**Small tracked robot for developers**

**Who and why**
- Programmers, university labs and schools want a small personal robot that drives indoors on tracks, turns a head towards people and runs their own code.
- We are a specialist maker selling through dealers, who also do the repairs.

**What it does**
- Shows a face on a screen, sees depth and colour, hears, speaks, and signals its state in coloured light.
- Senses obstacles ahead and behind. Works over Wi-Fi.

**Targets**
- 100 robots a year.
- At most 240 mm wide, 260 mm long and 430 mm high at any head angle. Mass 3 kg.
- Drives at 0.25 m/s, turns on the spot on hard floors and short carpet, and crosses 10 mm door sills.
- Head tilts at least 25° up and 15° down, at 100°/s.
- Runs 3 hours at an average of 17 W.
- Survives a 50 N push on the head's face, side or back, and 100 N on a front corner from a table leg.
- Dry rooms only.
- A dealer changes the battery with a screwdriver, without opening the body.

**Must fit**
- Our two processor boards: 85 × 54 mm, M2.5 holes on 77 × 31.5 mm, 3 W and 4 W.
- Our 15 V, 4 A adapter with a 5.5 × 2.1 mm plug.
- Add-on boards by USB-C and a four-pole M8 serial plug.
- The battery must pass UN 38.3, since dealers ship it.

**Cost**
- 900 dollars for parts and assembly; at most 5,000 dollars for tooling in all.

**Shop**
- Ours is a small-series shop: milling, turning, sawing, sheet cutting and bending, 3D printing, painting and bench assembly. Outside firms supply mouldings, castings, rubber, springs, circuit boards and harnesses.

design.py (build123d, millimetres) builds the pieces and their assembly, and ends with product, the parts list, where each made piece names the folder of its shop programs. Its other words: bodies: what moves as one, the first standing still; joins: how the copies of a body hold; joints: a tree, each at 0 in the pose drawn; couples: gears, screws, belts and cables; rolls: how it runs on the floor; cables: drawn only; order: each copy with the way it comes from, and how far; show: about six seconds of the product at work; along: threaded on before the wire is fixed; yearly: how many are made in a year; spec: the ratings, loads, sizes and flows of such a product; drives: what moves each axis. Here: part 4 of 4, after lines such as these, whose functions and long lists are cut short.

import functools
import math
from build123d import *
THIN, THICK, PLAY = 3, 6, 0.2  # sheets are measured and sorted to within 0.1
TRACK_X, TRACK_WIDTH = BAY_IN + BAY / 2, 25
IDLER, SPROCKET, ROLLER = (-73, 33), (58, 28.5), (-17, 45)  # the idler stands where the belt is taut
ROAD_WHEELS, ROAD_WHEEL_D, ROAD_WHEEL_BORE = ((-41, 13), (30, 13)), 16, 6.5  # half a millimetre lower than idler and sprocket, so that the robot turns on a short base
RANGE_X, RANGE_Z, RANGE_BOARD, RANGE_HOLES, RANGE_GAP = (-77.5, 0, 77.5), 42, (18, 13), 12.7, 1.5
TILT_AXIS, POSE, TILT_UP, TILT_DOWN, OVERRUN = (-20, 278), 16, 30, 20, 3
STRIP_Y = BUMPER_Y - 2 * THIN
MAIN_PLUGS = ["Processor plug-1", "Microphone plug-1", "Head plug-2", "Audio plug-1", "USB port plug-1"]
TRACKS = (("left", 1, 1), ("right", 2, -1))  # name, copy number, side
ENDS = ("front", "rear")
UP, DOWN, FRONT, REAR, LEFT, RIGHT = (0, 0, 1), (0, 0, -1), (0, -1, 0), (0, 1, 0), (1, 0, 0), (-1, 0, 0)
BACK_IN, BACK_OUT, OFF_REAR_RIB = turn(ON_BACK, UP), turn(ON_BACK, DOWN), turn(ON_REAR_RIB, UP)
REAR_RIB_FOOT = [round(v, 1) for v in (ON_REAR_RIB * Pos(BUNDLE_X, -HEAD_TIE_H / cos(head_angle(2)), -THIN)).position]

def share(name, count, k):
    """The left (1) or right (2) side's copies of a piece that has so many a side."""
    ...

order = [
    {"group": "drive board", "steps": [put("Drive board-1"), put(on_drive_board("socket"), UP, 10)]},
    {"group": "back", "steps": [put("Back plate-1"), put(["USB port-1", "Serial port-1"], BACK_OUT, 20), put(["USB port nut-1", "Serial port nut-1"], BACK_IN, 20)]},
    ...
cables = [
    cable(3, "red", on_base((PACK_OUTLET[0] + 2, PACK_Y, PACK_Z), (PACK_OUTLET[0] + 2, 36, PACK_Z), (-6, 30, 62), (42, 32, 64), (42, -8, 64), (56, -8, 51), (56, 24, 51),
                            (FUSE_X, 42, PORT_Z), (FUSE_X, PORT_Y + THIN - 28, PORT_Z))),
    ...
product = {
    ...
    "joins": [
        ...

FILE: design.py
        *[[f"{unit} plug-{k}", f"{unit}-{k}", "press"] for unit in ("Gearmotor", "Speaker") for k in (1, 2)], ["Servo case plug-1", "Servo-1", "press"],
        *[[plug, "Main processor-1", "press"] for plug in MAIN_PLUGS], ["Microphone plug-2", "Microphone board-1", "press"],
        *[[plug, "Vision processor-1", "press"] for plug in ("Processor plug-2", "Fan plug-1")],
        ["Servo horn-1", "Servo output-1", "press"],  # a 25-tooth spline under the spline screw
        ["Pivot bearing outer ring-1", "Right cheek-1", "glue"],
        *[[f"Hub-{k}", f"Sprocket-{k}", "press"] for _, k, _ in TRACKS],  # the hexagon carries the torque and centres the sprocket's inner end
        *[[f"Wheel bearing {ring} ring-{3 * k - back}", f"{seat}-{k}", "press"] for _, k, _ in TRACKS
          for back, ring, seat in ((2, "inner", "Idler axle"), (1, "inner", "Idler axle"), (2, "outer", "Idler"), (1, "outer", "Idler"), (0, "outer", "Sprocket"))],
    ],
    "joints": [
        # The stop pin lies beyond both ends of the controller's range; without power the head sinks onto it.
        {"name": "head tilt", "type": "hinge", "on": "base", "moves": "head", "at": [0, *TILT_AXIS], "axis": list(RIGHT), "range": [-TILT_DOWN - POSE, TILT_UP - POSE]},
        *[{"name": f"{name} {joint}", "type": "hinge", "on": "base", "moves": f"{name} {body}", "at": [side * TRACK_X, *centre], "axis": list(LEFT)}
          for name, _, side in TRACKS for joint, body, centre in (("track", "sprocket", SPROCKET), ("idler", "idler", IDLER), ("roller", "roller", ROLLER),
                                                                   *[(f"{end} road wheel", f"{end} road wheel", centre) for end, centre in zip(ENDS, ROAD_WHEELS)])],
    ],
    # Each belt is driven by its lugs and runs round; it is drawn taut, standing on the base. The idler is pulled forward with 30 N and clamped
    # from outside by its one bolt. The roller turns backward because it rides on the tread
    "couples": [{"follows": f"{name} {body}", "drive": f"{name} track", "between": [wheel, f"Sprocket-{k}"], "belt": f"Track-{k}", **more}
                for name, k, _ in TRACKS for body, wheel, more in (("idler", f"Idler-{k}", {}), ("roller", f"Roller-{k}", {"crossed": True}),
                                                                   *[(f"{end} road wheel", wheel, {}) for end, wheel in zip(ENDS, share("Road wheel", 2, k))])],
    # The track drives are rated at the pack's 11.1 V.
    "drives": [*[{"joint": f"{name} track", "by": [f"Gearmotor-{k}", f"Gearmotor shaft-{k}"], "rated": 0.3, "peak": 0.9, "speed": 720} for name, k, _ in TRACKS],
               {"joint": "head tilt", "by": ["Servo-1", "Servo output-1"], "rated": 0.45, "peak": 1.3, "speed": 120}],
    # The robot runs on its two bands
    "rolls": {"along": list(FRONT), "wheels": [[f"{name} track", f"Sprocket-{k}"] for name, k, _ in TRACKS]},
    "cables": cables,
    "order": order,
    "show": [{"move": {"roll": 250}, "seconds": 1.8}, {"move": {"head tilt": -TILT_DOWN - POSE}, "seconds": 1}, {"light": True, "seconds": 0.5},
             {"move": {"head tilt": TILT_UP - POSE}, "seconds": 1.2}, {"move": {"roll": 0, "head tilt": 0}, "seconds": 1.8}],
    "spec": {"grams": 3000, "volts": 11.1, "watts": 17, "run_hours": 3,
             "loads": [{"on": "Face plate-1", "newtons": 50, "way": list(REAR)}, {"on": "Head side-1", "newtons": 50, "way": list(RIGHT)},  # a hand on the head
                       {"on": "Rear head rib-1", "newtons": 50, "way": list(OFF_REAR_RIB), "at": REAR_RIB_FOOT},  # a thumb at the foot of its back wall
                       {"on": "Bumper strip-1", "newtons": 100, "way": list(REAR), "at": [RANGE_X[2], STRIP_Y - THICK, RANGE_Z + 6]}]},  # a corner meets a table leg
}
